**Background**
We sell drive parts to builders of delivery and service robots, mostly online, in lots from one pair to a few hundred. Our buyers need a brushless hub wheel servo motor: a driven wheel with its motor and position sensing inside. Two such wheels carry and steer a 150 kg robot through corridors, lifts and paved yards. Most returns in this trade come from wrong wiring and cut leads.

**Goals**
- Carry 750 N per wheel, and cross door sills.
- Give 6 N m rated at 160 rpm and 18 N m peak; reach 205 rpm unloaded, on 24 V.
- Resolve 0.1 mm of travel.
- Roll freely by hand without power.
- Never go flat.
- Run ten hours a day for five years.
- Mount with a spanner, without cutting or soldering the lead; the plugs can't be swapped or reversed.

**Constraints**
- Wheel diameter 206 mm, since the robots' axle height is 103 mm.
- The wheel is held from one side, in a 10 mm steel chassis plate with a slot of 18.2 x 14.1 mm, by an M18 x 1.5 nut.
- It stands out no more than 90 mm from the plate's face.
- Mass: 4.3 kg at most.
- IP65, from -10 to +40 °C.
- The robot's driver takes three commutation signals, a two-channel count and a temperature sensor. It supplies 5 V, and gives 15 A rated and 30 A peak.
- Volume: 20,000 a year. Factory cost: at most 65 euros, for a web price near 160.
- The maker is a medium-sized motor factory with winding, machining, assembly and test lines. Its suppliers cover plastics, sheet metal, forgings, powder metal, castings, extrusions, rubber, springs, gears, electronics and surface treatment.

# The design

**What the floor asks of the wheel**

At a radius of 103 mm, 6 N m pulls 58 N and 18 N m pulls 175 N. On a 75 kg share, the peak holds a slope of about 13.5 degrees. I take three times the static load, 2,250 N, for a door sill. From a standstill, 18 N m climbs only a 2.8 mm step (18/750 = 24 mm of lever); higher ones need a run-up or a ramp, so the buyer must say how high the sills are.

A travel of 0.1 mm is 0.1/103 rad, or 3.3 arcminutes. That number settles more than the encoder.

**Where the torque comes from**

| Choice | Taken | Alternative | Why it loses |
|---|---|---|---|
| Drive | direct | planetary gears | cheap gears have more than 3.3 arcminutes of play, and drag when pushed |
| Motor | magnets outside | magnets inside | in the same 118 mm ring, 22.5 mm of teeth and yoke push the gap radius from 52.5 to 36.6 mm; torque goes with its square, so 18 N m becomes 8.7 |
| Stator core | ring on a hollow carrier | steel down to the shaft | 0.4 kg heavier, and the wires must leave beyond the stack |
| Blind bearing | inside the winding's end | beyond the coils | 21 + 10 + 18 + 43.5 = 92.5 mm from the plate, over the limit |
| Tyre | rubber with through holes | air; solid rubber | air goes flat; solid is stiffer and about 0.25 kg heavier |

The stator is 105 mm across and 30 mm long. The peak needs a gap shear of 18/(2π x 0.0525² x 0.03) = 35 kPa, the rating 12 kPa. Thirty poles on 27 teeth give 270 small cogging steps a turn, which favours smooth rolling by hand.

Each tooth has 20 turns of three 0.56 mm strands. I estimate 0.108 V/rpm between lines, so 205 rpm takes 22 V of the 24. The estimate for the peak is 19.6 N m at 18 A. Both need a test.

**One shaft, held at one end**

The load acts 43.5 mm from the plate, so the static moment is 750 x 43.5 = 33 N m. The weakest section has a 16.2 mm thread root, flats 14 mm apart and an 8 mm bore. Its modulus is about 325 mm³ at the flats' corners, which gives 100 MPa, or 301 MPa on a sill. A side push of half the static load, at the floor, adds 375 x 103 = 39 N m, or 119 MPa. Toughened 42CrMo4 yields at about 750 MPa, but the nut's preload and fatigue at the thread root must still be worked out before release. The flats take the motor's torque in the slot.

The bearings' middles lie 26 mm to the chassis side of the tread's middle and 14 mm to the other. The blind one, a 6003, therefore takes 26/40 of the load, 488 N. With a rating of 6 kN it lasts (6,000/488)³ = 1,860 million turns, or 190,000 hours at 160 rpm. The front one is a 6005, since the shaft must leave a shoulder round the M18 thread for the washer.

The outer rings turn under the load, so they are pressed and bonded into the covers. The inner rings slide on, and no fitting force passes through the balls. The front bearing locates the wheel between a collar and a snap ring; the blind one floats on a wave washer.

**Keeping a 0.5 mm gap even**

Each cover has a 118.98 h7 spigot in a 119 H7 register. The play is 0.02 to 0.09 mm, so a cover shifts by at most 0.045 mm. Both registers and the steel ring's seat are bored in one chucking. The carrier hub is bored true to the stack after welding.

**Torque path**

Torque goes from the magnets to a steel flux ring, to the hub and through eight ribs to the tyre, so the covers carry none of it. The flux ring is 0.08 mm tight, and a short knurl holds it when the hub is hot. On the fixed side, beads on the carrier cups key the stack. The shaft key takes 18/0.010 = 1,800 N on 2.5 x 6 mm of straight flank, or 120 MPa.

**Sensing**

Three Hall latches, 240 electrical degrees apart, start the motor without a search. They give only 90 steps a turn, 7 mm of travel. A magnetic encoder on the shaft's end adds two count channels. Many such chips stop at 1,024 lines, or 4,096 counts, which is 0.16 mm of travel. I take the MT6835, which the board's supplier sets to 4,096 lines, or 16,384 counts: 647/16,384 = 0.04 mm. Its 16 mm board and 16.6 mm mount pass through the 17 mm bearing bore, so the blind cover can go on after the encoder, with its bearing already in place.

**Getting wires out and keeping water out**

The 6.5 mm lead enters the hollow shaft through a guard spring and a rubber seal. Epoxy fills 36 mm of the bore and grips 24 mm of the jacket. Three phase wires and seven signal wires leave by a 7.5 mm hole in the collar; four go straight on to the encoder. All wiring is on the fixed side and never twists.

The two keyed plugs differ in kind. The larger is 12 x 6.6 mm in section, so it passes the nut and the chassis slot. A lip seal and two O-rings close the rest.

**Pieces and processes**

At 20,000 a year the cost aim favours dies and moulds over milling from solid. It also decides the carrier: drawn cups leave the die at size, where a solid one would need turning all over.

| Piece | Material | Process and what it asks |
|---|---|---|
| Hub, covers | aluminium A380 | die-cast with draft; only seats, spigots and faces turned, screw holes drilled |
| Tyre | rubber NR | moulded; straight holes for core pins |
| Flux ring | mild steel S235 | turned from tube |
| Shaft | 42CrMo4 | turned, milled, drilled; seats and seal track ground |
| Carrier hub | S355 | turned, broached; weldable |
| Carrier cups, 2 | steel DC01, 1.5 mm | blanked and drawn; generous corner |
| Laminations, 60 | M400-50A, 0.5 mm | progressive die |
| End insulators, liners, wedges, Hall pad | PET | cut flat on rule dies; liners folded |
| Encoder mount | PA6-GF30 | injection moulded; opens one way |
| Magnet bush | brass C360 | turned from bar |
| Hall and encoder boards | FR4 | etched and soldered |
| Guard spring | stainless steel 304 | coiled |

Magnets, sensors, bearings, seals, rings, screws, nut, washers, key, the other lead parts and plugs are bought.

**Building against the magnets' pull**

1. Bond the laminations, press in the cups, weld them to the carrier hub and bore it true. Insulate, wind, wedge and add the Hall board.
2. Press the stator onto the keyed shaft and fit the circlip. Thread, join and pot the lead, then screw on the encoder.
3. Press the flux ring into the hub, glue in the magnets and stretch on the tyre.
4. Lower the stator into the rotor on a guided press, which holds it central until the front cover is screwed down. Fit the snap ring.
5. Add the wave washer, the blind cover, the shaft seal, the chassis hardware and the plugs.

For service, the blind cover comes off to reach the encoder, with the rotor held in a fixture. The potted lead can't be replaced. With cut leads a common return, that stays open: it needs a joint at the shaft's tip, or the buyer's consent.

**Check against the brief**

| Target | Verdict |
|---|---|
| 750 N, sills | shaft at 301 + 119 = 420 of 750 MPa, preload and fatigue to be worked out; sill height to be asked; covers and tyre to be tested |
| 6 N m at 160 rpm | to be tested, the heat of winding and covers above all; estimate 21.5 V |
| 18 N m; 205 rpm on 24 V | to be tested; estimates 19.6 N m and 22 V |
| 0.1 mm of travel | 0.04 mm with the encoder chip set to 4,096 lines; accuracy to be tested |
| Rolls freely unpowered | no gears or brake; drag to be tested |
| Never flat | met, no air |
| Ten hours a day, five years | bearings met under the static load, 190,000 hours for 18,250; a constant 375 N side push leaves 7,300, so its share of the time must be worked out; seal and tyre wear to be tested |
| Spanner mounting, safe plugs | met; 27 mm nut, 16.4 mm bore for plugs 13.7 mm cornerwise, keyed and unlike |
| 206 mm; slot and nut | slot and nut met, flats 14 mm, thread M18 x 1.5; 206 mm as drawn, tyre's stretch and sag to be worked out |
| 90 mm from the plate | met, 80.5 mm |
| 4.3 kg | met, 3.75 kg |
| IP65, -10 to +40 °C | to be tested |
| Driver's signals and current | met by layout; 6 and 18 A rms are crests of 8.5 and 25 A, of 15 and 30 allowed |
| 20,000 a year | processes suit it; line rate to be tested |
| 65 euros | not costed; pieces and labour to be priced before release; castings, drawn cups and die-cut insulation serve it |

These weak spots stay open:
- Top speed leaves only about 2 V in hand, so a low battery slows the wheel. Should 205 rpm be missed, 19 turns a tooth would free 1 V.
- There is no vent. Air warmed by 90 K puts 0.3 bar on the seals, and cooling may suck in water; the lip seal must be shown to bear both, or a vent added.
- The front bearing's press fit is gone once it and its cover are both 0.035/(47 x 10.3e-6) = 72 K warmer; beyond that the retaining compound holds it. From 20 °C that is a cover at 92 °C, which burns a hand. So the driver cuts the current by the thermistor, early enough to keep the covers cool enough to touch, and the wheel's data sheet gives the reading to set. The heat test has yet to find that reading in air at 40 °C, and no wheel is sold before it does; if the limit costs rated torque, the winding must lose less heat or the covers shed more.
- At the tyre's shoulders only 1.4 mm of rubber covers the outer holes, so kerbs may tear it there. Holes of 8 mm would leave 1.9 mm; a kerb test must settle it.

design.py (build123d, millimetres) builds the pieces and their assembly, and ends with product, the parts list, where each made piece names the folder of its shop programs. Its other words: bodies: what moves as one, the first standing still; joins: how the copies of a body hold; joints: a tree, each at 0 in the pose drawn; flexible: thin and springy; rolls: how it runs on the floor; cables: drawn only; order: each copy with the way it comes from, and how far; show: about six seconds of the product at work; stands: false if it is held, hung or bolted down; mounted: what a wall, door or bench holds; along: threaded on before the wire is fixed; part_of: the larger machine; in_place: wound, tied or threaded where it sits; carries: the load of its use; yearly: how many are made in a year; spec: the ratings, loads, sizes and flows of such a product; drives: what moves each axis; tolerances: datums, sizes and fits that matter, by piece. Part 1 of 2:

FILE: design.py
"""Hub servo wheel, 206 mm: a 30-pole direct-drive motor with an encoder inside an airless honeycomb tyre, on one hollow shaft.

The pieces lie along z, which points from the middle of the tread to the shaft's threaded end.
"""
from math import cos, hypot, radians, sin, sqrt, tan

from build123d import *


# Tyre
TYRE_R, CROWN_R = 103, 30
SHOULDER_Z = 20.5  # where the crown meets the sidewall
SEAM_R = 0.2  # the mould's seam stands as a fine bead along each shoulder
BULGE_R, BULGE_Z = 82, 26.7  # the sidewall's widest line
BEAD_R, BEAD_Z = 71, 23.7  # where it tucks under the cover
TYRE_STRETCH = 0.015  # its bore is moulded this much smaller than the hub
CELLS = 40  # a row; they run right through
OUTER_CELL_D, OUTER_CELL_R = 9, 89
INNER_CELL_D, INNER_CELL_R = 8, 78
CELL_PHASE = 6  # from a cover screw to the next outer cell
TREAD_PITCHES, GROOVE_R = 20, 1.1
# a groove's centre line: angle from an outer cell, z, height over the crown
LONG_GROOVE = [(8.2, 20, 1.3), (7.3, 17, 0.3), (5.5, 13.2, -0.1), (1, 8.5, -0.3), (-5, 5.6, -0.3), (-11.3, 4.2, -0.3)]
SHORT_GROOVE = [(-0.8, 20, 1.3), (-1.4, 17.2, 0.3), (-2.6, 14.3, -0.1), (-5.5, 11.6, -0.3), (-8.6, 11, -0.3)]

# Hub
HUB_Z = 24.5  # its two faces
HUB_R, HUB_BORE_R, HUB_RIB_R, HUB_FILLET = 64, 59.5, 4, 2
RING_SEAT_R, RING_STEP_L = 59.1, 1.5  # smaller than the bore, so that the flux ring's knurl passes clear of the O-ring's land
LEDGE_R, LEDGE_W = 57.5, 2  # stops the flux ring
SCREWS, SCREW_R = 8, 62.5
SCREW_D, SCREW_L = 3, 10
SCREW_HOLE_D, SCREW_TAP_DEPTH, SCREW_DRILL_DEPTH = 3.4, 7.5, 10
TAP_DRILL_D = 2.5
CAST_STOCK, CORE_DRAFT, CAVITY_DRAFT, CAST_FILLET = 0.5, 3, 1, 1
LEAD_IN = 0.5

# Covers
COVER_R, COVER_EDGE, COVER_EDGE_R, COVER_WALL = 70.3, 2, 1, 3
KNEE_R, KNEE_Z, KNEE_FILLET = 50, 37, 15
DOME_Z = 38
SEAT_D, SEAT_Z = 6.4, 28  # the screw heads' seats
SPIGOT_PLAY, SPIGOT_BORE_R, SPIGOT_Z = 0.02, 56.5, 19  # the spigots set the two bearings in line and the air gap even
ORING_D, ORING_CORD, ORING_Z = 116, 1.5, 22
ORING_GROOVE_R, ORING_GROOVE_W = 58.3, 2
RIB_T, RIB_Z, RIB_FILLET = 2, 27, 0.8
BLIND_RIB_Z = 20  # the blind cover's ribs deepen toward its tall boss
BOSS_WALL = 3.5
CHUCK_WALL, CHUCK_Z = 2.5, 32

# Bearings and seal: bore, outside, width
FRONT_BEARING, FRONT_BEARING_Z = (25, 47, 12), 20  # 6005
BLIND_BEARING, BLIND_BEARING_Z = (17, 35, 10), -19  # 6003
FRONT_RING_D, BLIND_RING_D, RING_GAP = 32, 22.8, 0.25  # the inner rings' outsides
FRONT_BALL_D, BLIND_BALL_D, BALL_PLAY = 6.35, 4.75, 0.1
FRONT_PRESS, BLIND_PRESS = 0.035, 0.03  # the outer rings turn under the load: tight until the covers are 70 K warmer, and bonded for more; C3 play remains
BEARING_SLIP = 0.01  # g6: the inner rings stand still under the load, and slide on with no force on the balls
RELIEF_D, RELIEF_H, SEAL_STOP_D = 41, 0.6, 30
SEAL, SEAL_Z = (25, 32, 5), 34
SEAL_PRESS = 0.2  # its rubber jacket is moulded oversize
SEAL_TRACK_D, SEAL_TRACK_Z = 24.9, 34.3  # within DIN 3760's 25 h11, and under the bearing's bore, so that the bearing can't score it
SEAL_LEAD_IN, SEAL_LEAD_IN_L = 0.7, 1.5
WAVE_D, WAVE_BORE, WAVE_T, WAVE_GAP, WAVE_FREE, WAVES = 21.5, 17.3, 0.3, 0.7, 1.2, 3  # about 30 N of preload on the floating blind bearing
SNAP_RING = (24.3, 27.3, 1.2)  # SW 25: groove, outside, width; it has no lugs, and passes the seal's seat
CIRCLIP_T, CIRCLIP_GROOVE_D, RING_GROOVE_W = 1.2, 19, 1.3  # DIN 471, 20 mm

# Shaft
SHAFT_END_Z, COLLAR_Z = -20, 9
SHAFT_SHOULDER_Z, TIP_Z = 40.5, 90
CARRIER_SEAT_D, CARRIER_PRESS, COLLAR_D = 20, 0.02, 30
UNDERCUT_W, UNDERCUT_H = 1.5, 0.25  # beside the ground seats
THREAD_D = 18
THREAD_PITCH, THREAD_END_Z = 1.5, 45
TIP_CHAMFER = 1
FLATS, FLATS_RUNOUT_R = 14, 2.8
BORE_D, NOTCH_W, NOTCH_DEPTH = 9, 8, 12
NOTCH_FLARE_R = 2  # rounds the notch's mouth
INNER_BORE_D, BORE_STEP_Z, WIRE_BORE_D = 8, 62, 6  # the step seats the lead's seal; the encoder's wires run on through the last
LEAD_HOLE_D, LEAD_HOLE_Z = 7.5, 14.5
KEY_W, KEY_L, KEY_Z, KEY_DEPTH, HUB_KEY_DEPTH = 6, 12, 2, 3.5, 2.8  # DIN 6885 A

# Chassis fastening
WASHER = (19, 34, 3)  # ISO 7089, M18
LOCK_WASHER, LOCK_RISE = (18.2, 28.2, 3.5), 3.5  # DIN 127 B, M18
NUT_FLATS, NUT_H, NUT_Z = 27, 15, 59.5  # ISO 8673, M18 x 1.5

# Rotor
POLES, MAGNET_T, MAGNET_ANGLE, GLUE_GAP = 30, 3, 11.9, 0.05
AIR_GAP = 0.5
FLUX_RING_L, FLUX_RING_PRESS, MAGNET_STOP = 32, 0.08, 0.8
KNURL_L = 10  # a straight knurl at the ring's open end carries the torque when the hub is hot; drawn smooth

# Stator
TEETH, TOOTH_W, SLOT_OPENING = 27, 4.8, 2.2
STATOR_R, TOOTH_HEAD_R, SLOT_FLOOR_R, STATOR_BORE_R = 52.5, 50, 34, 30
SLOT_FILLET, HEAD_FILLET = 0.6, 0.3
LAMINATIONS, LAMINATION_T = 60, 0.5
INSULATOR_T, INSULATOR_R, INSULATOR_BORE_R = 1, 51, 31
LINER_T, LINER_END_R = 0.2, 49.7
WEDGE_R, WEDGE_W, WEDGE_T = 49.4, 6.3, 0.5  # closes each slot under the tooth heads
COIL_ROOT_R, COIL_ROWS, COIL_ROW_W, COIL_ROW_LAP, COIL_Z = 34.4, 7, 2.05, 0.3, 19.5
COIL_LANE = 0.6  # stays free between the two coils of a slot
CUP_T, CUP_BEND_R, CUP_PRESS = 1.5, 3, 0.1
DIE_BAND = [-0.045, 0.045]  # on the cups' wall and the laminations' bore
CUP_KEY_D, CUP_KEY_R, CUP_KEY_Z, CUP_KEY_PLAY = 6, 28.2, 8, 0.1  # a bead in each cup's wall keys the stack
CUP_HOLES, CUP_HOLE_D, CUP_HOLE_R, CUP_HOLE_PLAY = 6, 5, 22.5, 0.05
CARRIER_HUB_D, CARRIER_FLANGE_D, CARRIER_HUB_Z = 34, 37, -5

# Hall sensors and thermistor
HALL_ANGLES = (-130, -90, -50)  # three slots apart: 240 electrical degrees
HALL_BODY, HALL_R, HALL_Z = (1.5, 4, 3), 51, 11.5  # TO-92S
HALL_LEG, HALL_LEG_PITCH, HALL_LEG_HOLE_D = 0.4, 1.27, 0.75
HALL_BOARD_R, HALL_BOARD_BORE_R, HALL_BOARD_SPAN = 54, 30.5, 96
WIRE_PADS, WIRE_PAD_R, WIRE_PAD_HOLE_D = 5, 32.5, 0.6  # inside the coils, one slot apart
PAD_T, BOARD_T = 0.5, 1.2
NTC_BODY, NTC_R, NTC_ANGLE = (6, 3.5, 1.2), 45, -30

# Encoder
MOUNT_D, MOUNT_H, MOUNT_WALL, ENCODER_BOARD_D = 16.6, 7.8, 1.5, 16  # both pass through the blind bearing
PILOT_H, PILOT_BORE_D, MOUNT_PLAY = 1.5, 4, 0.1  # centres the mount in the shaft
POSTS, POST_R, POST_D, BOARD_HOLE_D = 2, 5.5, 4.8, 2.2
BOARD_SCREW_D, BOARD_SCREW_L, BOARD_TAP_DRILL_D, BOARD_TAP_DEPTH, BOARD_DRILL_DEPTH = 2, 12, 1.6, 4.5, 6
ENCODER_SOCKET, ENCODER_PLUG, MATED_H, PIN_PITCH = (3, 6, 4.4), (2.2, 5, 5), 6.2, 1  # Pico-Clasp, 4 ways
ENCODER_CHIP, CHIP_LEG, CHIP_LEG_PITCH, CHIP_SPAN = (5, 4.4, 1.2), (0.25, 1.1, 0.2), 0.65, 6.4  # TSSOP-16
ENCODER_POCKET_R, BLIND_WALL = 15.5, 2.5
BUSH_D, BUSH_PRESS, BUSH_BOSS_H = 10, 0.025, 3
SENSE_MAGNET_D, SENSE_MAGNET_H = 6, 2.5

# Lead
LEAD_D = 6.5
GUARD_D, GUARD_WIRE, GUARD_PITCH, GUARD_Z, GUARD_L = 8, 0.7, 1, 68, 30
SLEEVE_D, SLEEVE_Z, SLEEVE_BEND_R, SLEEVE_BEND, SLEEVE_TAIL = 8.6, 96, 20, 30, 15
LEAD_SEAL_SQUEEZE = 0.6  # a fifth of its wall, between the bore and the jacket
JACKET_END_Z, POTTING_Z = 38, 26  # resin fills the bore from the lead's seal to beyond the jacket's end
WIRE_SLEEVE_T, WIRE_SLEEVE_R, WIRE_SLEEVE_END_R, WIRE_NECK_D = 0.4, 4.5, 20, 5.8  # lines the lead hole
TIE_R, TIE_W, TIE_T, TIE_HEAD = 17.5, 2.5, 1, 4.4
PHASE_CORE_D, SIGNAL_CORE_D = 1.8, 0.7
PHASE_CORE_R, SIGNAL_CORE_R, SIGNAL_CORE_PITCH = 1.1, 2.15, 20  # the signal cores lie four by four in the phase cores' valleys
PHASE_PLUG, SIGNAL_PLUG = (15, 12, 5.4), (9.5, 12, 5)  # length, width, height; both pass through the nut
PHASE_PLUG_AT, SIGNAL_PLUG_AT = (90, -136), (90, -117)

WHEEL_ANGLE, SHAFT_ANGLE, NUT_ANGLE, SLEEVE_ANGLE = -4.5, 57, 44, 200

CHASSIS_Z = SHAFT_SHOULDER_Z + WASHER[2]  # where the chassis plate bears, and the flats begin
SPIGOT_R = HUB_BORE_R - SPIGOT_PLAY / 2
FRONT_SEAT_R, BLIND_SEAT_R = (FRONT_BEARING[1] - FRONT_PRESS) / 2, (BLIND_BEARING[1] - BLIND_PRESS) / 2
STACK_Z = LAMINATIONS * LAMINATION_T / 2
HALF_SLOT = 180 / TEETH
MAGNET_R = STATOR_R + AIR_GAP
FLUX_BORE_R = MAGNET_R + MAGNET_T
HALL_BOARD_Z = COIL_Z + PAD_T
BLIND_SHOULDER_Z = BLIND_BEARING_Z + BLIND_BEARING[2] + WAVE_GAP
SNAP_RING_Z, CIRCLIP_Z = FRONT_BEARING_Z + FRONT_BEARING[2], CARRIER_HUB_Z - RING_GROOVE_W  # where their grooves begin
CUP_R = STATOR_BORE_R + CUP_PRESS / 2
GRIPPED = round((STACK_Z - CUP_BEND_R - CUP_T) / LAMINATION_T)  # laminations on each cup's straight wall
BLIND_FLOOR_Z = KNEE_Z - BLIND_WALL
BLIND_MOUTH_Z, BUSH_Z = -BLIND_BEARING_Z - BLIND_BEARING[2], BLIND_FLOOR_Z - BUSH_BOSS_H  # in the blind cover
ENCODER_BOARD_Z = SHAFT_END_Z - MOUNT_H
PARTING_Z = HUB_Z - CAST_STOCK
CONE_SLOPE = (KNEE_Z - HUB_Z - COVER_EDGE) / (COVER_R - KNEE_R)
CORE_SLOPE, CAVITY_SLOPE = tan(radians(CORE_DRAFT)), tan(radians(CAVITY_DRAFT))
UP = (Align.CENTER, Align.CENTER, Align.MIN)
DOWN = (Align.CENTER, Align.CENTER, Align.MAX)


def polar(r, angle, z=0):
    return Vector(r * cos(radians(angle)), r * sin(radians(angle)), z)


def section(corners):
    """A half section in the XZ plane through (r, z) corners; a third number rounds that corner."""
    with BuildSketch(Plane.XZ) as sketch:
        Polygon(*[c[:2] for c in corners], align=None)
        for r, z, radius in (c for c in corners if len(c) == 3):
            fillet(sketch.vertices().sort_by_distance((r, z, 0))[0], radius)
    return sketch.sketch


def ring(bore, outside, height, edge=0):
    """A plain ring on z = 0, with its outer edges broken."""
    with BuildPart() as part:
        with BuildSketch():
            Circle(outside / 2)
            Circle(bore / 2, mode=Mode.SUBTRACT)
        extrude(amount=height)
        if edge:
            chamfer(part.edges().filter_by(GeomType.CIRCLE).group_by(SortBy.RADIUS)[-1], edge)
    return part.part


def sector(inner_r, outer_r, span, middle=0, corner=0):
    """A piece of a ring about the angle middle."""
    with BuildSketch() as sketch:
        with BuildLine():
            inner = CenterArc((0, 0), inner_r, middle - span / 2, span)
            outer = CenterArc((0, 0), outer_r, middle - span / 2, span)
            Line(inner @ 0, outer @ 0)
            Line(inner @ 1, outer @ 1)
        make_face()
        if corner:
            fillet(sketch.vertices(), corner)
    return sketch.sketch


# ---------------------------------------------------------------- tyre and rotor

def crown(z, height=0):
    """Radius and z of the point that stands height over the crown at z."""
    grow = 1 + height / CROWN_R
    return TYRE_R - CROWN_R + grow * sqrt(CROWN_R**2 - z**2), grow * z


def tread_groove(rows):
    """A round-bottomed groove that runs out at the shoulder."""
    points = [polar(crown(z, height)[0], angle + CELL_PHASE, crown(z, height)[1]) for angle, z, height in rows]
    with BuildPart() as groove:
        with BuildLine():
            path = Spline(*points)
        outward = polar(1, rows[0][0] + CELL_PHASE, 1)
        with BuildSketch(Plane(path @ 0, (path % 0).cross(outward).cross(path % 0), path % 0)):
            Circle(GROOVE_R)
        sweep()
        fillet(groove.faces().sort_by_distance(points[-1])[0].edges(), GROOVE_R - 0.3)
    return groove.part


def make_tyre():
    tread, wall = crown(SHOULDER_Z - SEAM_R), (crown(SHOULDER_Z)[0] - SEAM_R, SHOULDER_Z + SEAM_R)  # the seam's two sides
    seat = scale(hub_face(), 1 - TYRE_STRETCH, about=(0, 0, 0))
    grooves = [tread_groove(LONG_GROOVE), tread_groove(SHORT_GROOVE)]
    grooves += [groove.rotate(Axis((0, 0, 0), polar(1, CELL_PHASE)), 180) for groove in grooves]
    with BuildPart() as tyre:
        with BuildSketch(Plane.XZ):
            with BuildLine():
                ThreePointArc(tread, crown(SHOULDER_Z, SEAM_R), wall)
                ThreePointArc(wall, (BULGE_R, BULGE_Z), (BEAD_R, BEAD_Z))
                Polyline((BEAD_R, BEAD_Z), (BEAD_R - 2, HUB_Z), (HUB_BORE_R, HUB_Z))
                mirror(about=Plane.XZ)
                ThreePointArc((tread[0], -tread[1]), (TYRE_R, 0), tread)
                Line((HUB_BORE_R, HUB_Z), (HUB_BORE_R, -HUB_Z))
            make_face()
        revolve(axis=Axis.Z)
        with BuildSketch(Plane.XY.offset(-BULGE_Z - 1)):
            with PolarLocations(OUTER_CELL_R, CELLS, CELL_PHASE):
                Circle(OUTER_CELL_D / 2)
            with PolarLocations(INNER_CELL_R, CELLS, CELL_PHASE + 180 / CELLS):
                Circle(INNER_CELL_D / 2)
            add(seat)
        extrude(amount=2 * BULGE_Z + 2, mode=Mode.SUBTRACT)
        with PolarLocations(0, TREAD_PITCHES):
            add(grooves, mode=Mode.SUBTRACT)
    return tyre.part


def hub_face(swell=0):
    """The hub's outline: a barrel with a rib behind each screw, which keys the tyre."""
    with BuildSketch() as sketch:
        Circle(HUB_R + swell)
        with PolarLocations(SCREW_R, SCREWS):
            Circle(HUB_RIB_R + swell)
        fillet(sketch.vertices().filter_by(lambda v: abs(hypot(v.X, v.Y) - HUB_R - swell) < 0.01), HUB_FILLET - swell)
    return sketch.sketch


def hub_casting():
    """The hub as cast: parted at its middle outside, and at the ledge inside."""
    end, swell = HUB_Z + CAST_STOCK, (HUB_Z + CAST_STOCK) * CAVITY_SLOPE
    top, bottom = -FLUX_RING_L / 2 + CAST_STOCK, -FLUX_RING_L / 2 - LEDGE_W - CAST_STOCK
    mouth_r, seat_r, step = HUB_BORE_R - CAST_STOCK / 2, RING_SEAT_R - CAST_STOCK / 2, FLUX_RING_L / 2
    with BuildPart() as casting:
        extrude(hub_face(swell), end, both=True, taper=CAVITY_DRAFT)
        revolve(section([(0, end), (mouth_r, end), (seat_r, step), (seat_r - (step - top) * CAVITY_SLOPE, top, 0.5), (LEDGE_R + 0.15, top), (LEDGE_R, (top + bottom) / 2),
                         (LEDGE_R + 0.15, bottom), (mouth_r - (end + bottom) * CORE_SLOPE, bottom, 0.5), (mouth_r, -end), (0, -end)]), Axis.Z, mode=Mode.SUBTRACT)
    return casting.part


def screw_hole(d, drill_d, tap_depth, drill_depth):
    """A tapped hole down from z = 0: thread, the rest of the tap drill's hole, and its point."""
    with BuildPart() as hole:
        revolve(section([(0, 0), (d / 2, 0), (d / 2, -tap_depth), (drill_d / 2, -tap_depth), (drill_d / 2, -drill_depth), (0, -drill_depth - drill_d / 2 * tan(radians(20)))]), Axis.Z)
    return hole.part


def hub_bore(side):
    """(r, z) from a cover's register inward to the ledge, with that side up; the shaft's side, 1, has the flux ring's seat."""
    end = FLUX_RING_L / 2
    return [(HUB_BORE_R, end + RING_STEP_L), (RING_SEAT_R, end), (RING_SEAT_R, -end)] if side > 0 else [(HUB_BORE_R, end + LEDGE_W)]


def make_hub():
    casting, hole = hub_casting(), screw_hole(SCREW_D, TAP_DRILL_D, SCREW_TAP_DEPTH, SCREW_DRILL_DEPTH)
    with BuildPart() as hub:
        add(casting)
        for side in (1, -1):
            bore = [(0, HUB_Z + 1), (COVER_R, HUB_Z + 1), (COVER_R, HUB_Z), (HUB_BORE_R + LEAD_IN, HUB_Z), (HUB_BORE_R, HUB_Z - 2 * LEAD_IN), *hub_bore(side)]
            revolve(section([(r, side * z) for r, z in [*bore, (0, bore[-1][1])]]), Axis.Z, mode=Mode.SUBTRACT)
            with Locations(Plane((0, 0, side * HUB_Z), (1, 0, 0), (0, 0, side))), PolarLocations(SCREW_R, SCREWS):
                add(hole, mode=Mode.SUBTRACT)
    return hub.part


def make_flux_ring():
    outer, end = RING_SEAT_R + FLUX_RING_PRESS / 2, FLUX_RING_L / 2
    with BuildPart() as flux_ring:
        revolve(section([(FLUX_BORE_R - MAGNET_STOP, -end), (outer - LEAD_IN, -end), (outer, 2 * LEAD_IN - end), (outer, end - LEAD_IN), (outer - LEAD_IN, end),
                         (FLUX_BORE_R + LEAD_IN, end), (FLUX_BORE_R, end - LEAD_IN), (FLUX_BORE_R, -STACK_Z), (FLUX_BORE_R - MAGNET_STOP, -STACK_Z)]), Axis.Z)
    return flux_ring.part


def make_magnet():
    with BuildPart() as magnet:
        extrude(sector(MAGNET_R, FLUX_BORE_R - GLUE_GAP, MAGNET_ANGLE, corner=0.4), STACK_Z, both=True)
    return magnet.part


# ---------------------------------------------------------------- covers (each with its dome toward +z)

def cover_casting(top, inside, wall, boss_r, rib_z):
    """What both covers share as cast: coned rim, spigot, ribs and screw seats. top and inside are the middle's outer and inner corners; the ribs reach rib_z at the boss."""
    spigot_end = SPIGOT_Z - CAST_STOCK
    root_z = KNEE_Z - wall * hypot(1, CONE_SLOPE) - (SPIGOT_BORE_R - 0.6 - KNEE_R) * CONE_SLOPE
    root_r = SPIGOT_BORE_R - (root_z - spigot_end) * CORE_SLOPE
    rim = [(KNEE_R - wall / 4, KNEE_Z - wall, KNEE_FILLET - wall), (root_r, root_z, CAST_FILLET), (SPIGOT_BORE_R, spigot_end), (SPIGOT_R + CAST_STOCK - 0.2, spigot_end),
           (SPIGOT_R + CAST_STOCK + 0.1, PARTING_Z, CAST_FILLET), (COVER_R, PARTING_Z), (COVER_R - 0.1, HUB_Z + COVER_EDGE, COVER_EDGE_R), (KNEE_R, KNEE_Z, KNEE_FILLET)]
    shell = section([*top, *inside, *rim])
    with BuildPart(mode=Mode.PRIVATE) as ribs:
        with BuildSketch(Plane.XY.offset(rib_z)):
            with PolarLocations((boss_r + SPIGOT_BORE_R) / 2, SCREWS, 180 / SCREWS):
                Rectangle(SPIGOT_BORE_R - boss_r + 2, RIB_T)
        extrude(amount=DOME_Z - rib_z, taper=-CORE_DRAFT)
        revolve(section([(boss_r - 2, rib_z), (SPIGOT_R - 1, RIB_Z), (SPIGOT_R - 1, root_z), (KNEE_R, KNEE_Z - 1.5), (0, KNEE_Z - 1), (0, rib_z)]), Axis.Z, mode=Mode.INTERSECT)
    with BuildPart() as casting:
        body = revolve(shell, Axis.Z)
        add(ribs.part)
        fillet(new_edges(body, ribs.part, combined=casting.part), RIB_FILLET)
        with Locations((0, 0, SEAT_Z)), PolarLocations(SCREW_R, SCREWS):
            Cone(SEAT_D / 2, SEAT_D / 2 + 6 * tan(radians(CORE_DRAFT + 2)), 6, align=UP, mode=Mode.SUBTRACT)
    return casting.part


def machined_cover(casting, cuts):
    """Faces the flange, turns the spigot with its O-ring groove, drills the screw holes, and makes the cover's own turned cuts."""
    low, high = ORING_Z - ORING_GROOVE_W / 2, ORING_Z + ORING_GROOVE_W / 2
    spigot = [(SPIGOT_BORE_R - 1, SPIGOT_Z), (SPIGOT_R - LEAD_IN, SPIGOT_Z), (SPIGOT_R, SPIGOT_Z + LEAD_IN), (SPIGOT_R, low), (ORING_GROOVE_R, low), (ORING_GROOVE_R, high),
              (SPIGOT_R, high), (SPIGOT_R, HUB_Z), (COVER_R + 1, HUB_Z), (COVER_R + 1, SPIGOT_Z - 1), (SPIGOT_BORE_R - 1, SPIGOT_Z - 1)]
    with BuildPart() as cover:
        add(casting)
        for cut in (spigot, *cuts):
            revolve(section(cut), Axis.Z, mode=Mode.SUBTRACT)
        with Locations((0, 0, SEAT_Z)), PolarLocations(SCREW_R, SCREWS):
            Hole(SCREW_HOLE_D / 2)
    return cover.part


def front_cover_casting():
    bore_r, seal_r, stop_r = FRONT_SEAT_R, SEAL[1] / 2, SEAL_STOP_D / 2 - CAST_STOCK
    mouth, floor, ceiling = FRONT_BEARING_Z - CAST_STOCK, FRONT_BEARING_Z + FRONT_BEARING[2] - CAST_STOCK / 2, DOME_Z - COVER_WALL
    top = [(bore_r, DOME_Z, 100), (seal_r - 0.3, DOME_Z), (seal_r - 0.6, SEAL_Z + CAST_STOCK, 0.8), (stop_r, SEAL_Z + CAST_STOCK)]
    relief = FRONT_BEARING_Z + FRONT_BEARING[2] + RELIEF_H  # keeps the cover off the inner ring
    inside = [(stop_r + 0.2, relief), (RELIEF_D / 2 - 0.3, relief, 0.5), (RELIEF_D / 2, floor), (bore_r - 0.3 - (floor - mouth) * CORE_SLOPE, floor, 0.8), (bore_r - 0.3, mouth), (bore_r + BOSS_WALL, mouth),
              (bore_r + BOSS_WALL + (ceiling - mouth) * CORE_SLOPE, ceiling, CAST_FILLET)]
    return cover_casting(top, inside, COVER_WALL, bore_r + BOSS_WALL, RIB_Z)


def make_front_cover():
    bore_r, seal_r, stop_r = FRONT_SEAT_R, SEAL[1] / 2, SEAL_STOP_D / 2
    mouth, floor = FRONT_BEARING_Z, FRONT_BEARING_Z + FRONT_BEARING[2]
    bore = [(0, mouth - 1), (bore_r + 2 * BOSS_WALL, mouth - 1), (bore_r + 2 * BOSS_WALL, mouth), (bore_r + LEAD_IN, mouth), (bore_r, mouth + LEAD_IN), (bore_r, floor),
            (stop_r, floor), (stop_r, SEAL_Z), (seal_r, SEAL_Z), (seal_r, DOME_Z - 0.3), (seal_r + 0.3, DOME_Z), (0, DOME_Z)]
    return machined_cover(front_cover_casting(), [bore])


def blind_cover_casting():
    bore_r, bush_r = BLIND_SEAT_R, BUSH_D / 2
    mouth, floor, pocket = BLIND_MOUTH_Z - CAST_STOCK, -BLIND_BEARING_Z - CAST_STOCK, BUSH_Z + SENSE_MAGNET_H - CAST_STOCK
    top = [(0, KNEE_Z)]
    inside = [(0, pocket), (bush_r - 0.6, pocket, 0.8), (bush_r - 0.3, BUSH_Z), (bush_r + 2, BUSH_Z), (bush_r + 2.35, BLIND_FLOOR_Z, CAST_FILLET),
              (ENCODER_POCKET_R - (BLIND_FLOOR_Z - floor) * CORE_SLOPE, BLIND_FLOOR_Z, CAST_FILLET), (ENCODER_POCKET_R, floor), (bore_r - 0.3 - (floor - mouth) * CORE_SLOPE, floor, 0.8),
              (bore_r - 0.3, mouth), (bore_r + BOSS_WALL - 1, mouth), (bore_r + BOSS_WALL, BLIND_FLOOR_Z, CAST_FILLET)]
    return cover_casting(top, inside, BLIND_WALL, bore_r + BOSS_WALL - 0.5, BLIND_RIB_Z)


def make_blind_cover():
    bore_r, bush_r = BLIND_SEAT_R, BUSH_D / 2
    mouth, floor = BLIND_MOUTH_Z, -BLIND_BEARING_Z
    bore = [(0, mouth - 1), (bore_r + 2 * BOSS_WALL, mouth - 1), (bore_r + 2 * BOSS_WALL, mouth), (bore_r + LEAD_IN, mouth), (bore_r, mouth + LEAD_IN), (bore_r, floor), (0, floor)]
    pocket = [(0, BUSH_Z), (bush_r + 0.3, BUSH_Z), (bush_r, BUSH_Z + 0.3), (bush_r, BUSH_Z + SENSE_MAGNET_H), (0, BUSH_Z + SENSE_MAGNET_H)]
    return machined_cover(blind_cover_casting(), [bore, pocket])


def make_magnet_bush():
    return ring(SENSE_MAGNET_D + 2 * GLUE_GAP, BUSH_D + BUSH_PRESS, SENSE_MAGNET_H, 0.3)


# ---------------------------------------------------------------- shaft

def shaft_outline():
    """(r, z) from the blind end to the tip."""
    blind, seat, collar, front, track, thread = (d / 2 for d in (BLIND_BEARING[0] - BEARING_SLIP, CARRIER_SEAT_D + CARRIER_PRESS, COLLAR_D, FRONT_BEARING[0] - BEARING_SLIP, SEAL_TRACK_D, THREAD_D))
    groove = lambda r, floor, z, width: [(r, z), (floor, z), (floor, z + width), (r, z + width)]
    undercut = lambda r, z: groove(r, r - UNDERCUT_H, z, UNDERCUT_W)
    return [(blind - LEAD_IN, SHAFT_END_Z), (blind, SHAFT_END_Z + 2 * LEAD_IN),
            *undercut(blind, BLIND_SHOULDER_Z - UNDERCUT_W)[:3], (seat - 0.3, BLIND_SHOULDER_Z), (seat, BLIND_SHOULDER_Z + LEAD_IN),
            *groove(seat, CIRCLIP_GROOVE_D / 2, CIRCLIP_Z, RING_GROOVE_W),
            *undercut(seat, COLLAR_Z - UNDERCUT_W)[:3], (collar - LEAD_IN, COLLAR_Z), (collar, COLLAR_Z + LEAD_IN), (collar, FRONT_BEARING_Z - LEAD_IN), (collar - LEAD_IN, FRONT_BEARING_Z),
            *undercut(front, FRONT_BEARING_Z)[1:], *groove(front, SNAP_RING[0] / 2, SNAP_RING_Z, RING_GROOVE_W), (front, SEAL_TRACK_Z),
            (track, SEAL_TRACK_Z), (track, SHAFT_SHOULDER_Z - SEAL_LEAD_IN_L), (track - SEAL_LEAD_IN, SHAFT_SHOULDER_Z),
            (thread, SHAFT_SHOULDER_Z), (thread, TIP_Z - TIP_CHAMFER), (thread - TIP_CHAMFER, TIP_Z)]


def make_shaft():
    bore_end, mouth, inner, wires = LEAD_HOLE_Z - INNER_BORE_D / 2, BORE_D / 2, INNER_BORE_D / 2, WIRE_BORE_D / 2
    inside = [(mouth + LEAD_IN, TIP_Z), (mouth, TIP_Z - LEAD_IN), (mouth, BORE_STEP_Z), (inner, BORE_STEP_Z), (inner, bore_end), (wires, bore_end - (inner - wires) * tan(radians(20))),
              (wires, SHAFT_END_Z + LEAD_IN), (wires + LEAD_IN, SHAFT_END_Z)]
    hole = screw_hole(BOARD_SCREW_D, BOARD_TAP_DRILL_D, BOARD_TAP_DEPTH, BOARD_DRILL_DEPTH)
    side = lambda y: Plane((0, y, 0), (0, 0, 1), (0, y, 0))  # sketch x runs along the shaft
    with BuildPart() as shaft:
        revolve(section(shaft_outline() + inside), Axis.Z)
        with Locations(Plane((0, 0, SHAFT_END_Z), (1, 0, 0), (0, 0, -1))), PolarLocations(POST_R, POSTS):
            add(hole, mode=Mode.SUBTRACT)
        with BuildSketch(Plane.XZ):  # flats, which take the motor's torque in the chassis slot
            with Locations(*[(s * (FLATS / 2 + FLATS_RUNOUT_R), CHASSIS_Z + TIP_Z / 2) for s in (1, -1)]):
                SlotCenterToCenter(TIP_Z, 2 * FLATS_RUNOUT_R, rotation=90)
        extrude(amount=THREAD_D, both=True, mode=Mode.SUBTRACT)
        with BuildSketch(side(THREAD_D)) as notch:  # lets the lead turn aside
            with Locations((TIP_Z, 0)):
                SlotOverall(2 * NOTCH_DEPTH, NOTCH_W)
                Rectangle(NOTCH_DEPTH, THREAD_D, align=(Align.MIN, Align.CENTER))
            fillet(notch.vertices().filter_by(lambda v: abs(v.X - TIP_Z) + abs(abs(v.Y) - NOTCH_W / 2) < 0.01), NOTCH_FLARE_R)
        extrude(amount=-THREAD_D, mode=Mode.SUBTRACT)
        with BuildSketch(side(CARRIER_SEAT_D / 2 - KEY_DEPTH)):
            with Locations((KEY_Z, 0)):
                SlotOverall(KEY_L, KEY_W)
        extrude(amount=KEY_W, mode=Mode.SUBTRACT)
        with BuildSketch(side(-COLLAR_D)):
            with Locations((LEAD_HOLE_Z, 0)):
                Circle(LEAD_HOLE_D / 2)
        extrude(amount=-COLLAR_D, mode=Mode.SUBTRACT)
    return shaft.part


def make_key():
    with BuildPart() as key:
        with BuildSketch():
            SlotOverall(KEY_L, KEY_W)
        extrude(amount=KEY_W)
    return key.part


# ---------------------------------------------------------------- stator

def make_carrier_hub():
    bore, hub, flange = CARRIER_SEAT_D / 2, CARRIER_HUB_D / 2, CARRIER_FLANGE_D / 2
    with BuildPart() as carrier_hub:
        revolve(section([(bore + LEAD_IN, CARRIER_HUB_Z), (hub - LEAD_IN, CARRIER_HUB_Z), (hub, CARRIER_HUB_Z + LEAD_IN), (hub, CUP_T), (flange, CUP_T), (flange, COLLAR_Z - LEAD_IN),
                         (flange - LEAD_IN, COLLAR_Z), (bore + LEAD_IN, COLLAR_Z), (bore, COLLAR_Z - LEAD_IN), (bore, CARRIER_HUB_Z + LEAD_IN)]), Axis.Z)
        with BuildSketch():
            Rectangle(bore + HUB_KEY_DEPTH, KEY_W, align=(Align.MIN, Align.CENTER))
        extrude(amount=COLLAR_Z, both=True, mode=Mode.SUBTRACT)
    return carrier_hub.part


def cup_form(inset, top):
    """The cup as a solid with its key bead, inset from the outside and drawn up to top."""
    outer, bead = CUP_R - inset, CUP_KEY_D / 2 - inset
    with BuildPart() as form:
        revolve(section([(0, inset), (outer, inset, CUP_BEND_R + CUP_T - inset), (outer, top), (0, top)]), Axis.Z)
        with Locations(Location((0, CUP_KEY_R, CUP_KEY_Z), (0, 0, -90))):
            Sphere(bead)
            Cylinder(bead, top - CUP_KEY_Z, align=UP)
    return form.part


def make_carrier_cup():
    """Pressed into the stack until its rim is flush."""
    outside, inside = cup_form(0, STACK_Z), cup_form(CUP_T, STACK_Z)
    with BuildPart() as cup:
        add(outside)
        add(inside, mode=Mode.SUBTRACT)
        with BuildSketch():
            Circle(CARRIER_HUB_D / 2 + CUP_HOLE_PLAY)
            with PolarLocations(CUP_HOLE_R, CUP_HOLES):
                Circle(CUP_HOLE_D / 2)
        extrude(amount=CUP_T, mode=Mode.SUBTRACT)
    return cup.part


def flank(r):
    """The point of a slot's flank at r along its tooth; the slot lies along +x."""
    point = Vector(r, -TOOTH_W / 2).rotate(Axis.Z, HALF_SLOT)
    return point.X, point.Y


def slot_corners(heads=True, hall=False):
    """A slot's outline as (x, y, radius), from beyond the stator's rim and back."""
    floor_y = (SLOT_FLOOR_R * sin(radians(HALF_SLOT)) - TOOTH_W / 2) / cos(radians(HALF_SLOT))
    half = [(SLOT_FLOOR_R, floor_y, SLOT_FILLET)]
    if heads:
        x, y = flank(TOOTH_HEAD_R)
        notch = [(HALL_R, SLOT_OPENING / 2), (HALL_R, HALL_BODY[1] / 2 + 0.1)] if hall else []
        half += [(x, y, HEAD_FILLET), (x + (y - SLOT_OPENING / 2) * tan(radians(HALF_SLOT)), SLOT_OPENING / 2, HEAD_FILLET), *notch]
        half += [(STATOR_R + 0.5, half[-1][1])]
    else:
        half += [flank(STATOR_R)]
    return [(c[0], -c[1], *c[2:]) for c in half[::-1]] + half


def slot_face(corners):
    with BuildSketch() as sketch:
        Polygon(*[c[:2] for c in corners[::-1]], align=None)
        for x, y, radius in (c for c in corners if len(c) == 3):
            fillet(sketch.vertices().sort_by_distance((x, y, 0))[0], radius)
    return sketch.sketch


def make_lamination():
    slot, hall_slot = slot_face(slot_corners()), slot_face(slot_corners(hall=True))
    with BuildPart() as lamination:
        with BuildSketch():
            Circle(STATOR_R)
            Circle(STATOR_BORE_R, mode=Mode.SUBTRACT)
            with PolarLocations(0, TEETH, -90):
                add(slot, mode=Mode.SUBTRACT)
            with Locations(*[Rot(0, 0, angle) for angle in HALL_ANGLES]):
                add(hall_slot, mode=Mode.SUBTRACT)
            with Locations((0, CUP_KEY_R)):  # keyway for the stacking mandrel, then for the cups
                Circle((CUP_KEY_D + CUP_KEY_PLAY) / 2, mode=Mode.SUBTRACT)
        extrude(amount=LAMINATION_T)
    return lamination.part


def insulator_face():
    slot = slot_face(slot_corners(heads=False))
    with BuildSketch() as sketch:
        Circle(INSULATOR_R)
        Circle(INSULATOR_BORE_R, mode=Mode.SUBTRACT)
        with PolarLocations(0, TEETH, -90):
            add(slot, mode=Mode.SUBTRACT)
    return sketch.sketch


def make_end_insulator():
    with BuildPart() as insulator:
        extrude(insulator_face(), INSULATOR_T, dir=(0, 0, 1))
    return insulator.part


def make_slot_liner():
    floor = slot_corners(heads=False)[2][:2]
    end = flank(LINER_END_R)
    with BuildPart() as liner:
        with BuildSketch():
            with BuildLine():
                FilletPolyline((end[0], -end[1]), (floor[0], -floor[1]), floor, end, radius=SLOT_FILLET)
                offset(amount=LINER_T, side=Side.RIGHT)
            make_face()
        extrude(amount=STACK_Z + INSULATOR_T, both=True)
    return liner.part


def make_slot_wedge():
    with BuildPart() as wedge:
        Box(2 * (STACK_Z + INSULATOR_T), WEDGE_W, WEDGE_T, align=UP)
    return wedge.part


def make_coil():
    """20 turns round a tooth along +x; both coils' copper is 43% of a lined and wedged slot. A row's strands are one ring"""
    with BuildPart() as coil:
        for row in range(COIL_ROWS):
            r = COIL_ROOT_R + row * COIL_ROW_W
            half = (r + COIL_ROW_W / 2) * tan(radians(HALF_SLOT)) - COIL_LANE / 2
            with BuildPart(mode=Mode.PRIVATE) as turns:
                with BuildSketch(Plane.YZ.offset(r)):
                    RectangleRounded(2 * half, 2 * COIL_Z, half - TOOTH_W / 2 + 0.5)
                extrude(amount=COIL_ROW_W + COIL_ROW_LAP)
                fillet(turns.faces().filter_by(Axis.X).edges(), 0.7)
            add(turns.part)
        Box(2 * STATOR_R, TOOTH_W + 2 * LINER_T, 2 * (STACK_Z + INSULATOR_T), mode=Mode.SUBTRACT)
    return coil.part


# ---------------------------------------------------------------- sensors

def hall_leg_places():
    return [(Rot(0, 0, angle) * Pos(HALL_R + HALL_BODY[0] / 2, leg * HALL_LEG_PITCH)).position for angle in HALL_ANGLES for leg in (-1, 0, 1)]


def wire_pad_angles():
    return [HALL_ANGLES[1] + (2 * k + 1 - WIRE_PADS) * HALF_SLOT for k in range(WIRE_PADS)]


def hall_pad_face():
    return sector(COIL_ROOT_R, TOOTH_HEAD_R, HALL_BOARD_SPAN + 2, HALL_ANGLES[1], corner=1)


def make_hall_pad():
    with BuildPart() as pad:
        extrude(hall_pad_face(), PAD_T, dir=(0, 0, 1))
    return pad.part


def hall_board_face():
    return sector(HALL_BOARD_BORE_R, HALL_BOARD_R, HALL_BOARD_SPAN, HALL_ANGLES[1], corner=1)


def make_hall_board():
    with BuildPart() as board:
        extrude(hall_board_face(), BOARD_T, dir=(0, 0, 1))
        with Locations(*hall_leg_places()):
            Hole(HALL_LEG_HOLE_D / 2)
        with Locations(*[polar(WIRE_PAD_R, angle) for angle in wire_pad_angles()]):
            Hole(WIRE_PAD_HOLE_D / 2)
    return board.part


def make_hall_sensor():
    """Legs up and branded face toward +x, so that +5 V is the leg at +y, and the output the leg at -y."""
    with BuildPart() as sensor:
        Box(*HALL_BODY, align=UP)
        chamfer(sensor.edges().filter_by(Axis.Z).group_by(Axis.X)[-1], 0.6)
        with GridLocations(0, HALL_LEG_PITCH, 1, 3):
            Box(HALL_LEG, HALL_LEG, HALL_BOARD_Z + BOARD_T + 0.8 - HALL_Z, align=UP)
    return sensor.part


def make_thermistor():
    with BuildPart() as thermistor:
        Box(*NTC_BODY, align=UP)
        fillet(thermistor.edges().filter_by(Axis.Z), 1)
    return thermistor.part


def make_encoder_mount():
    """A cup round the encoder's plug, whose floor keeps the plug in. Its face toward the shaft is z = 0, and it opens toward -z."""
    outer, pilot = MOUNT_D / 2, (WIRE_BORE_D - MOUNT_PLAY) / 2
    mouth = outer - MOUNT_H * CAVITY_SLOPE
    with BuildPart() as mount:
        revolve(section([(0, PILOT_H), (pilot - 0.3, PILOT_H), (pilot, PILOT_H - 0.3), (pilot, 0), (outer, 0), (mouth, LEAD_IN - MOUNT_H), (mouth - 0.3, -MOUNT_H), (0, -MOUNT_H)]), Axis.Z)
        for z in (-MOUNT_H, -MOUNT_WALL):
            draft = (z + MOUNT_H) * CAVITY_SLOPE
            with BuildSketch(Plane.XY.offset(z)) as pocket:
                Circle(mouth - MOUNT_WALL - draft)
                with PolarLocations(POST_R, POSTS):
                    Circle(POST_D / 2 + draft, mode=Mode.SUBTRACT)
                fillet(pocket.vertices().filter_by(lambda v: abs(v.Y) > 1), 1 - draft)
        loft(ruled=True, mode=Mode.SUBTRACT)
        fillet(mount.edges().filter_by_position(Axis.Z, -MOUNT_WALL - 0.01, -MOUNT_WALL + 0.01).filter_by(Plane.XY), 0.4)
        Hole(PILOT_BORE_D / 2)
        with PolarLocations(POST_R, POSTS):
            Hole(BOARD_HOLE_D / 2)
    return mount.part


def make_encoder_board():
    """The chip sits at the middle of its top, which faces the magnet, and the socket at the middle of its underside."""
    with BuildPart() as board:
        with BuildSketch():
            Circle(ENCODER_BOARD_D / 2)
            with PolarLocations(POST_R, POSTS):
                Circle(BOARD_HOLE_D / 2, mode=Mode.SUBTRACT)
        extrude(amount=BOARD_T)
    return board.part


def make_encoder_chip():
    """It stands on z = 0, with its legs along y, clear of the board's screws."""
    with BuildPart() as chip:
        Box(*ENCODER_CHIP, align=UP)
        with GridLocations(CHIP_LEG_PITCH, CHIP_SPAN - CHIP_LEG[1], 8, 2):
            Box(*CHIP_LEG, align=UP)
    return chip.part


def make_encoder_plug(grow=0):
    """Its wires leave at z = 0, and it mates toward +z; a rib keys it."""
    thick, wide, long = ENCODER_PLUG
    with BuildPart() as plug:
        Box(thick + grow, wide + grow, long, align=UP)
        with Locations((thick / 2, 0)):
            Box(1 + grow, 2 + grow, long, align=UP)
    return plug.part


def make_encoder_socket():
    """It hangs under z = 0."""
    pocket = make_encoder_plug(0.1)
    with BuildPart() as socket:
        Box(*ENCODER_SOCKET, align=DOWN)
        with Locations((0, 0, -MATED_H)):
            add(pocket, mode=Mode.SUBTRACT)
    return socket.part


# ---------------------------------------------------------------- lead

def make_guard_spring():
    return ring(GUARD_D - 2 * GUARD_WIRE, GUARD_D, GUARD_L)


def make_sleeve():
    """Starts at z = 0 over the guard spring's end, and bends toward +x."""
    lap = GUARD_Z + GUARD_L - SLEEVE_Z
    with BuildPart() as sleeve:
        with BuildSketch():
            Circle(SLEEVE_D / 2)
            Circle(GUARD_D / 2, mode=Mode.SUBTRACT)
        extrude(amount=lap)
        with BuildSketch(Plane.XY.offset(lap)):
            Circle(SLEEVE_D / 2)
            Circle(LEAD_D / 2, mode=Mode.SUBTRACT)
        revolve(axis=Axis((SLEEVE_BEND_R, 0, lap), (0, 1, 0)), revolution_arc=SLEEVE_BEND)
        extrude(sleeve.faces().filter_by(GeomType.PLANE).sort_by(Axis.Z)[-1], SLEEVE_TAIL)
    return sleeve.part


def make_lead_seal():
    return ring(LEAD_D, BORE_D + LEAD_SEAL_SQUEEZE, GUARD_Z - BORE_STEP_Z, LEAD_IN)


def phase_cores():
    """Where the cores lie across the shaft's bore: U, V, W."""
    return [polar(PHASE_CORE_R, angle) for angle in (150, 270, 30)]


def signal_cores():
    """Five for the Hall board, two for the thermistor, and four for the encoder."""
    places = [polar(SIGNAL_CORE_R, valley + (k - 1.5) * SIGNAL_CORE_PITCH) for valley in (210, 330, 90) for k in range(4)]
    return places[1:]


def make_potting():
    """It grips the jacket, and closes its end round the bare cores."""
    with BuildPart() as potting:
        Cylinder(INNER_BORE_D / 2, BORE_STEP_Z - POTTING_Z, align=UP)
        with Locations((0, 0, JACKET_END_Z - POTTING_Z)):
            Cylinder(LEAD_D / 2, BORE_STEP_Z - JACKET_END_Z, align=UP, mode=Mode.SUBTRACT)
        for places, d in ((phase_cores(), PHASE_CORE_D), (signal_cores(), SIGNAL_CORE_D)):
            with Locations(*places):
                Hole(d / 2)
    return potting.part


def make_wire_sleeve():
    """z counts from the shaft's axis; the tie draws its outer end down on the wires."""
    outside = [(LEAD_HOLE_D / 2, WIRE_SLEEVE_R), (LEAD_HOLE_D / 2, COLLAR_D / 2), (WIRE_NECK_D / 2, TIE_R - TIE_W / 2), (WIRE_NECK_D / 2, WIRE_SLEEVE_END_R)]
    with BuildPart() as sleeve:
        revolve(section(outside + [(r - WIRE_SLEEVE_T, z) for r, z in outside[::-1]]), Axis.Z)
    return sleeve.part


def make_cable_tie():
    with BuildPart() as tie:
        Cylinder(WIRE_NECK_D / 2 + TIE_T, TIE_W)
        with Locations((WIRE_NECK_D / 2, 0)):
            Box(TIE_HEAD, TIE_HEAD, TIE_W + TIE_T, align=(Align.MIN, Align.CENTER, Align.CENTER))
        Hole(WIRE_NECK_D / 2)
    return tie.part


def make_plug(size, columns, rows, pitch, socket):
    """A keyed plug on z = 0; its wires enter at x = 0, and it mates toward +x."""
    length, width, height = size
    with BuildPart() as plug:
        Box(*size, align=(Align.MIN, Align.CENTER, Align.MIN))
        chamfer(plug.edges().filter_by(Axis.X).group_by(Axis.Z)[-1], 0.8)
        with Locations((length / 3, 0, height)):  # key
            Box(length / 2, 2.5, 1.2, align=(Align.MIN, Align.CENTER, Align.MIN))
        with BuildSketch(Plane((length, 0, height / 2), (0, 1, 0), (1, 0, 0))):
            with GridLocations(pitch, pitch, columns, rows):
                Circle(socket / 2)
        extrude(amount=-length / 2, mode=Mode.SUBTRACT)
    return plug.part


# ---------------------------------------------------------------- standard parts

def make_screw(d, length, head_d, head_h, key, round_head=0.3):
    with BuildPart() as screw:
        Cylinder(head_d / 2, head_h, align=UP)
        fillet(screw.faces().sort_by(Axis.Z)[-1].edges(), round_head)
        Cylinder(d / 2, length, align=DOWN)
        chamfer(screw.faces().sort_by(Axis.Z)[0].edges(), d / 8)
        with BuildSketch(Plane.XY.offset(head_h)):
            RegularPolygon(key / 2, 6, major_radius=False)
        extrude(amount=-0.55 * head_h, mode=Mode.SUBTRACT)
    return screw.part


def make_nut():
    corner, face = NUT_FLATS / 2 / cos(radians(30)), NUT_FLATS / 2 - 0.5
    drop = (corner - face) * tan(radians(30))
    with BuildPart() as nut:
        with BuildSketch():
            RegularPolygon(corner, 6)
        extrude(amount=NUT_H)
        revolve(section([(THREAD_D / 2, 0.7), (THREAD_D / 2 + 0.7, 0), (face, 0), (corner + 0.1, drop), (corner + 0.1, NUT_H - drop), (face, NUT_H), (THREAD_D / 2 + 0.7, NUT_H),
                         (THREAD_D / 2, NUT_H - 0.7)]), Axis.Z, mode=Mode.INTERSECT)
    return nut.part


def make_lock_washer():
    bore, outside, thick = LOCK_WASHER
    middle = (bore + outside) / 4
    with BuildPart() as washer:
        with BuildLine():
            Helix(LOCK_RISE, 0.97 * LOCK_RISE, middle, center=(0, 0, thick / 2))
        with BuildSketch(Plane.XZ):
            with Locations((middle, thick / 2)):
                RectangleRounded((outside - bore) / 2, thick, 1)
        sweep(is_frenet=True)
    return washer.part


def make_inner_ring(bearing, ring_d, ball_d):
    bore, outside, width = bearing
    blank = ring(bore, ring_d, width)
    with BuildPart() as inner:
        add(blank)
        with Locations((0, 0, width / 2)):
            Torus((bore + outside) / 4, (ball_d + BALL_PLAY) / 2, mode=Mode.SUBTRACT)
    return inner.part

def make_outer_ring(bearing, ring_d, ball_d):
    """With its seals, and its balls as one ring"""
    bore, outside, width = bearing
    blank = ring(ring_d + 2 * RING_GAP, outside, width, 0.3)
    with BuildPart() as outer:
        add(blank)
        with Locations((0, 0, width / 2)):
            Torus((bore + outside) / 4, ball_d / 2)
    return outer.part


def make_shaft_seal():
    bore, outside, width = SEAL[0] / 2, (SEAL[1] + SEAL_PRESS) / 2, SEAL[2]
    with BuildPart() as seal:
        revolve(section([(outside - 1.2, 0), (outside - 0.3, 0), (outside, 0.5), (outside, width, 0.3), (bore, width), (bore, width - 0.5), (bore + 0.5, width - 1.5),
                         (bore - 0.3, 1.5), (bore + 0.5, 0.6), (bore + 1.4, 0.6), (bore + 1.4, width - 1.2), (outside - 1.2, width - 1.2)]), Axis.Z)
    return seal.part


def make_o_ring():
    with BuildPart() as o_ring:
        Torus((ORING_D + ORING_CORD) / 2, ORING_CORD / 2)
    return o_ring.part


def make_wave_washer():
    """Three waves, a little higher than the gap that it is squeezed into."""
    swing = (WAVE_FREE - WAVE_T) / 2
    with BuildPart() as washer:
        rims = [Edge.make_spline([polar(d / 2, a, swing * cos(radians(WAVES * a)) - WAVE_T / 2) for a in range(0, 360, 10)], periodic=True) for d in (WAVE_BORE, WAVE_D)]
        extrude(Face.make_surface_from_curves(*rims), WAVE_T, dir=(0, 0, 1))
    return washer.part


def make_circlip():
    bore = CIRCLIP_GROOVE_D / 2
    with BuildPart() as circlip:
        with BuildSketch():
            with Locations((0, 0.6)):
                Circle(bore + 2)
            with Locations((-2.8, -bore - 1.6), (2.8, -bore - 1.6)):
                Circle(2)
                Circle(1, mode=Mode.SUBTRACT)
            Circle(bore, mode=Mode.SUBTRACT)
            Rectangle(1.8, 15, align=(Align.CENTER, Align.MAX), mode=Mode.SUBTRACT)
        extrude(amount=CIRCLIP_T)
    return circlip.part


def make_snap_ring():
    with BuildPart() as snap_ring:
        extrude(sector(SNAP_RING[0] / 2, SNAP_RING[1] / 2, 350), SNAP_RING[2], dir=(0, 0, 1))
    return snap_ring.part


def make_sense_magnet():
    with BuildPart() as magnet:
        Cylinder(SENSE_MAGNET_D / 2, SENSE_MAGNET_H, align=UP)
        chamfer(magnet.edges().filter_by(GeomType.CIRCLE), 0.15)
    return magnet.part


# ---------------------------------------------------------------- assembly

AXLE = Location((0, 0, TYRE_R), (90, 0, 0))
WHEEL, FIXED = AXLE * Rot(0, 0, WHEEL_ANGLE), AXLE * Rot(0, 0, SHAFT_ANGLE)
BLIND = WHEEL * Rot(180, 0, 0)
ENCODER = FIXED * Location((0, 0, ENCODER_BOARD_Z), (0, 180, 0))
LEAD_HOLE = FIXED * Location((0, 0, LEAD_HOLE_Z), (90, 0, 0))
SLEEVE = AXLE * Location((0, 0, SLEEVE_Z), (0, 0, SLEEVE_ANGLE))

if __name__ == "__main__":
    lamination, insulator, liner, coil, cup = make_lamination(), make_end_insulator(), make_slot_liner(), make_coil(), make_carrier_cup()
    wedge, magnet, hall_sensor, o_ring = make_slot_wedge(), make_magnet(), make_hall_sensor(), make_o_ring()
    cover_screw, board_screw = make_screw(SCREW_D, SCREW_L, 5.5, 3, 2.5), make_screw(BOARD_SCREW_D, BOARD_SCREW_L, 4, 1.6, 1.5, 0.8)
    assembly = Compound(children=[
        FIXED * make_shaft(),  # Shaft-1
        FIXED * Plane((0, CARRIER_SEAT_D / 2 - KEY_DEPTH, KEY_Z), (0, 0, 1), (0, 1, 0)).location * make_key(),  # Key-1
        FIXED * Rot(0, 0, 90) * make_carrier_hub(),  # Carrier hub-1
        *[FIXED * Rot(0, turn, 0) * cup for turn in (0, 180)],  # Carrier cup
        *[FIXED * Pos(0, 0, k * LAMINATION_T - STACK_Z) * lamination for k in range(LAMINATIONS)],  # Lamination
        *[FIXED * Pos(0, 0, z) * insulator for z in (-STACK_Z - INSULATOR_T, STACK_Z)],  # End insulator
        *[FIXED * place * liner for place in PolarLocations(0, TEETH, -90)],  # Slot liner
        *[FIXED * place * coil for place in PolarLocations(0, TEETH, HALF_SLOT - 90)],  # Coil
        *[FIXED * place * Rot(0, 90, 0) * wedge for place in PolarLocations(WEDGE_R, TEETH, -90)],  # Slot wedge
        FIXED * Pos(0, 0, COIL_Z) * make_hall_pad(),  # Hall pad-1
        FIXED * Pos(0, 0, HALL_BOARD_Z) * make_hall_board(),  # Hall board-1
        *[FIXED * Rot(0, 0, angle) * Pos(HALL_R + HALL_BODY[0] / 2, 0, HALL_Z) * hall_sensor for angle in HALL_ANGLES],  # Hall sensor
        FIXED * Rot(0, 0, NTC_ANGLE) * Pos(NTC_R, 0, COIL_Z) * make_thermistor(),  # Thermistor-1
        LEAD_HOLE * make_wire_sleeve(),  # Wire sleeve-1
        LEAD_HOLE * Pos(0, 0, TIE_R) * make_cable_tie(),  # Cable tie-1
        FIXED * Pos(0, 0, BLIND_SHOULDER_Z - WAVE_GAP / 2) * make_wave_washer(),  # Wave washer-1
        FIXED * Pos(0, 0, BLIND_BEARING_Z) * make_inner_ring(BLIND_BEARING, BLIND_RING_D, BLIND_BALL_D),  # Blind bearing inner-1
        FIXED * Pos(0, 0, CARRIER_HUB_Z - CIRCLIP_T) * make_circlip(),  # Circlip-1
        FIXED * Pos(0, 0, SHAFT_END_Z) * make_encoder_mount(),  # Encoder mount-1
        ENCODER * make_encoder_board(),  # Encoder board-1
        ENCODER * Pos(0, 0, BOARD_T) * make_encoder_chip(),  # Encoder chip-1
        ENCODER * make_encoder_socket(),  # Encoder socket-1
        ENCODER * Pos(0, 0, -MATED_H) * make_encoder_plug(),  # Encoder plug-1
        *[ENCODER * Pos(0, 0, BOARD_T) * place * board_screw for place in PolarLocations(POST_R, POSTS)],  # Board screw
        FIXED * Pos(0, 0, FRONT_BEARING_Z) * make_inner_ring(FRONT_BEARING, FRONT_RING_D, FRONT_BALL_D),  # Front bearing inner-1
        FIXED * Pos(0, 0, SNAP_RING_Z) * make_snap_ring(),  # Snap ring-1
        FIXED * Pos(0, 0, POTTING_Z) * make_potting(),  # Potting-1
        FIXED * Pos(0, 0, BORE_STEP_Z) * make_lead_seal(),  # Lead seal-1
        FIXED * Pos(0, 0, GUARD_Z) * make_guard_spring(),  # Guard spring-1
        SLEEVE * make_sleeve(),  # Lead sleeve-1
        AXLE * Pos(0, (THREAD_D - WASHER[0]) / 2, SHAFT_SHOULDER_Z) * ring(*WASHER, 0.3),  # Washer-1
        AXLE * Location((0, (THREAD_D - LOCK_WASHER[0]) / 2, CHASSIS_Z), (0, 0, -90)) * make_lock_washer(),  # Lock washer-1
        AXLE * Location((0, 0, NUT_Z), (0, 0, NUT_ANGLE)) * make_nut(),  # Nut-1
        Pos(*PHASE_PLUG_AT) * make_plug(PHASE_PLUG, 3, 1, 3.5, 2),  # Phase plug-1
        Pos(*SIGNAL_PLUG_AT) * make_plug(SIGNAL_PLUG, 5, 2, 2, 1),  # Signal plug-1
        WHEEL * make_tyre(),  # Tyre-1
        WHEEL * make_hub(),  # Hub-1
        WHEEL * make_flux_ring(),  # Flux ring-1
        *[WHEEL * place * magnet for place in PolarLocations(0, POLES // 2)],  # North magnet
        *[WHEEL * place * magnet for place in PolarLocations(0, POLES // 2, 360 / POLES)],  # South magnet
        WHEEL * make_front_cover(),  # Front cover-1
        BLIND * make_blind_cover(),  # Blind cover-1
        *[side * Pos(0, 0, ORING_Z) * o_ring for side in (WHEEL, BLIND)],  # Cover seal
        *[side * Pos(0, 0, SEAT_Z) * place * cover_screw for side in (WHEEL, BLIND) for place in PolarLocations(SCREW_R, SCREWS)],  # Cover screw
        WHEEL * Pos(0, 0, FRONT_BEARING_Z) * make_outer_ring(FRONT_BEARING, FRONT_RING_D, FRONT_BALL_D),  # Front bearing outer-1
        WHEEL * Pos(0, 0, BLIND_BEARING_Z) * make_outer_ring(BLIND_BEARING, BLIND_RING_D, BLIND_BALL_D),  # Blind bearing outer-1
        WHEEL * Pos(0, 0, SEAL_Z) * make_shaft_seal(),  # Shaft seal-1
        BLIND * Pos(0, 0, BUSH_Z) * make_magnet_bush(),  # Magnet bush-1
        BLIND * Pos(0, 0, BUSH_Z) * make_sense_magnet(),  # Encoder magnet-1
    ])


# ---------------------------------------------------------------- wiring

def via(frame, point, heading):
    """A cable's point and heading, from a frame on the fixed side."""
    return ["stator", list((frame * Pos(point)).position), list((Rot(*frame.orientation) * Pos(Vector(heading).normalized())).position)]
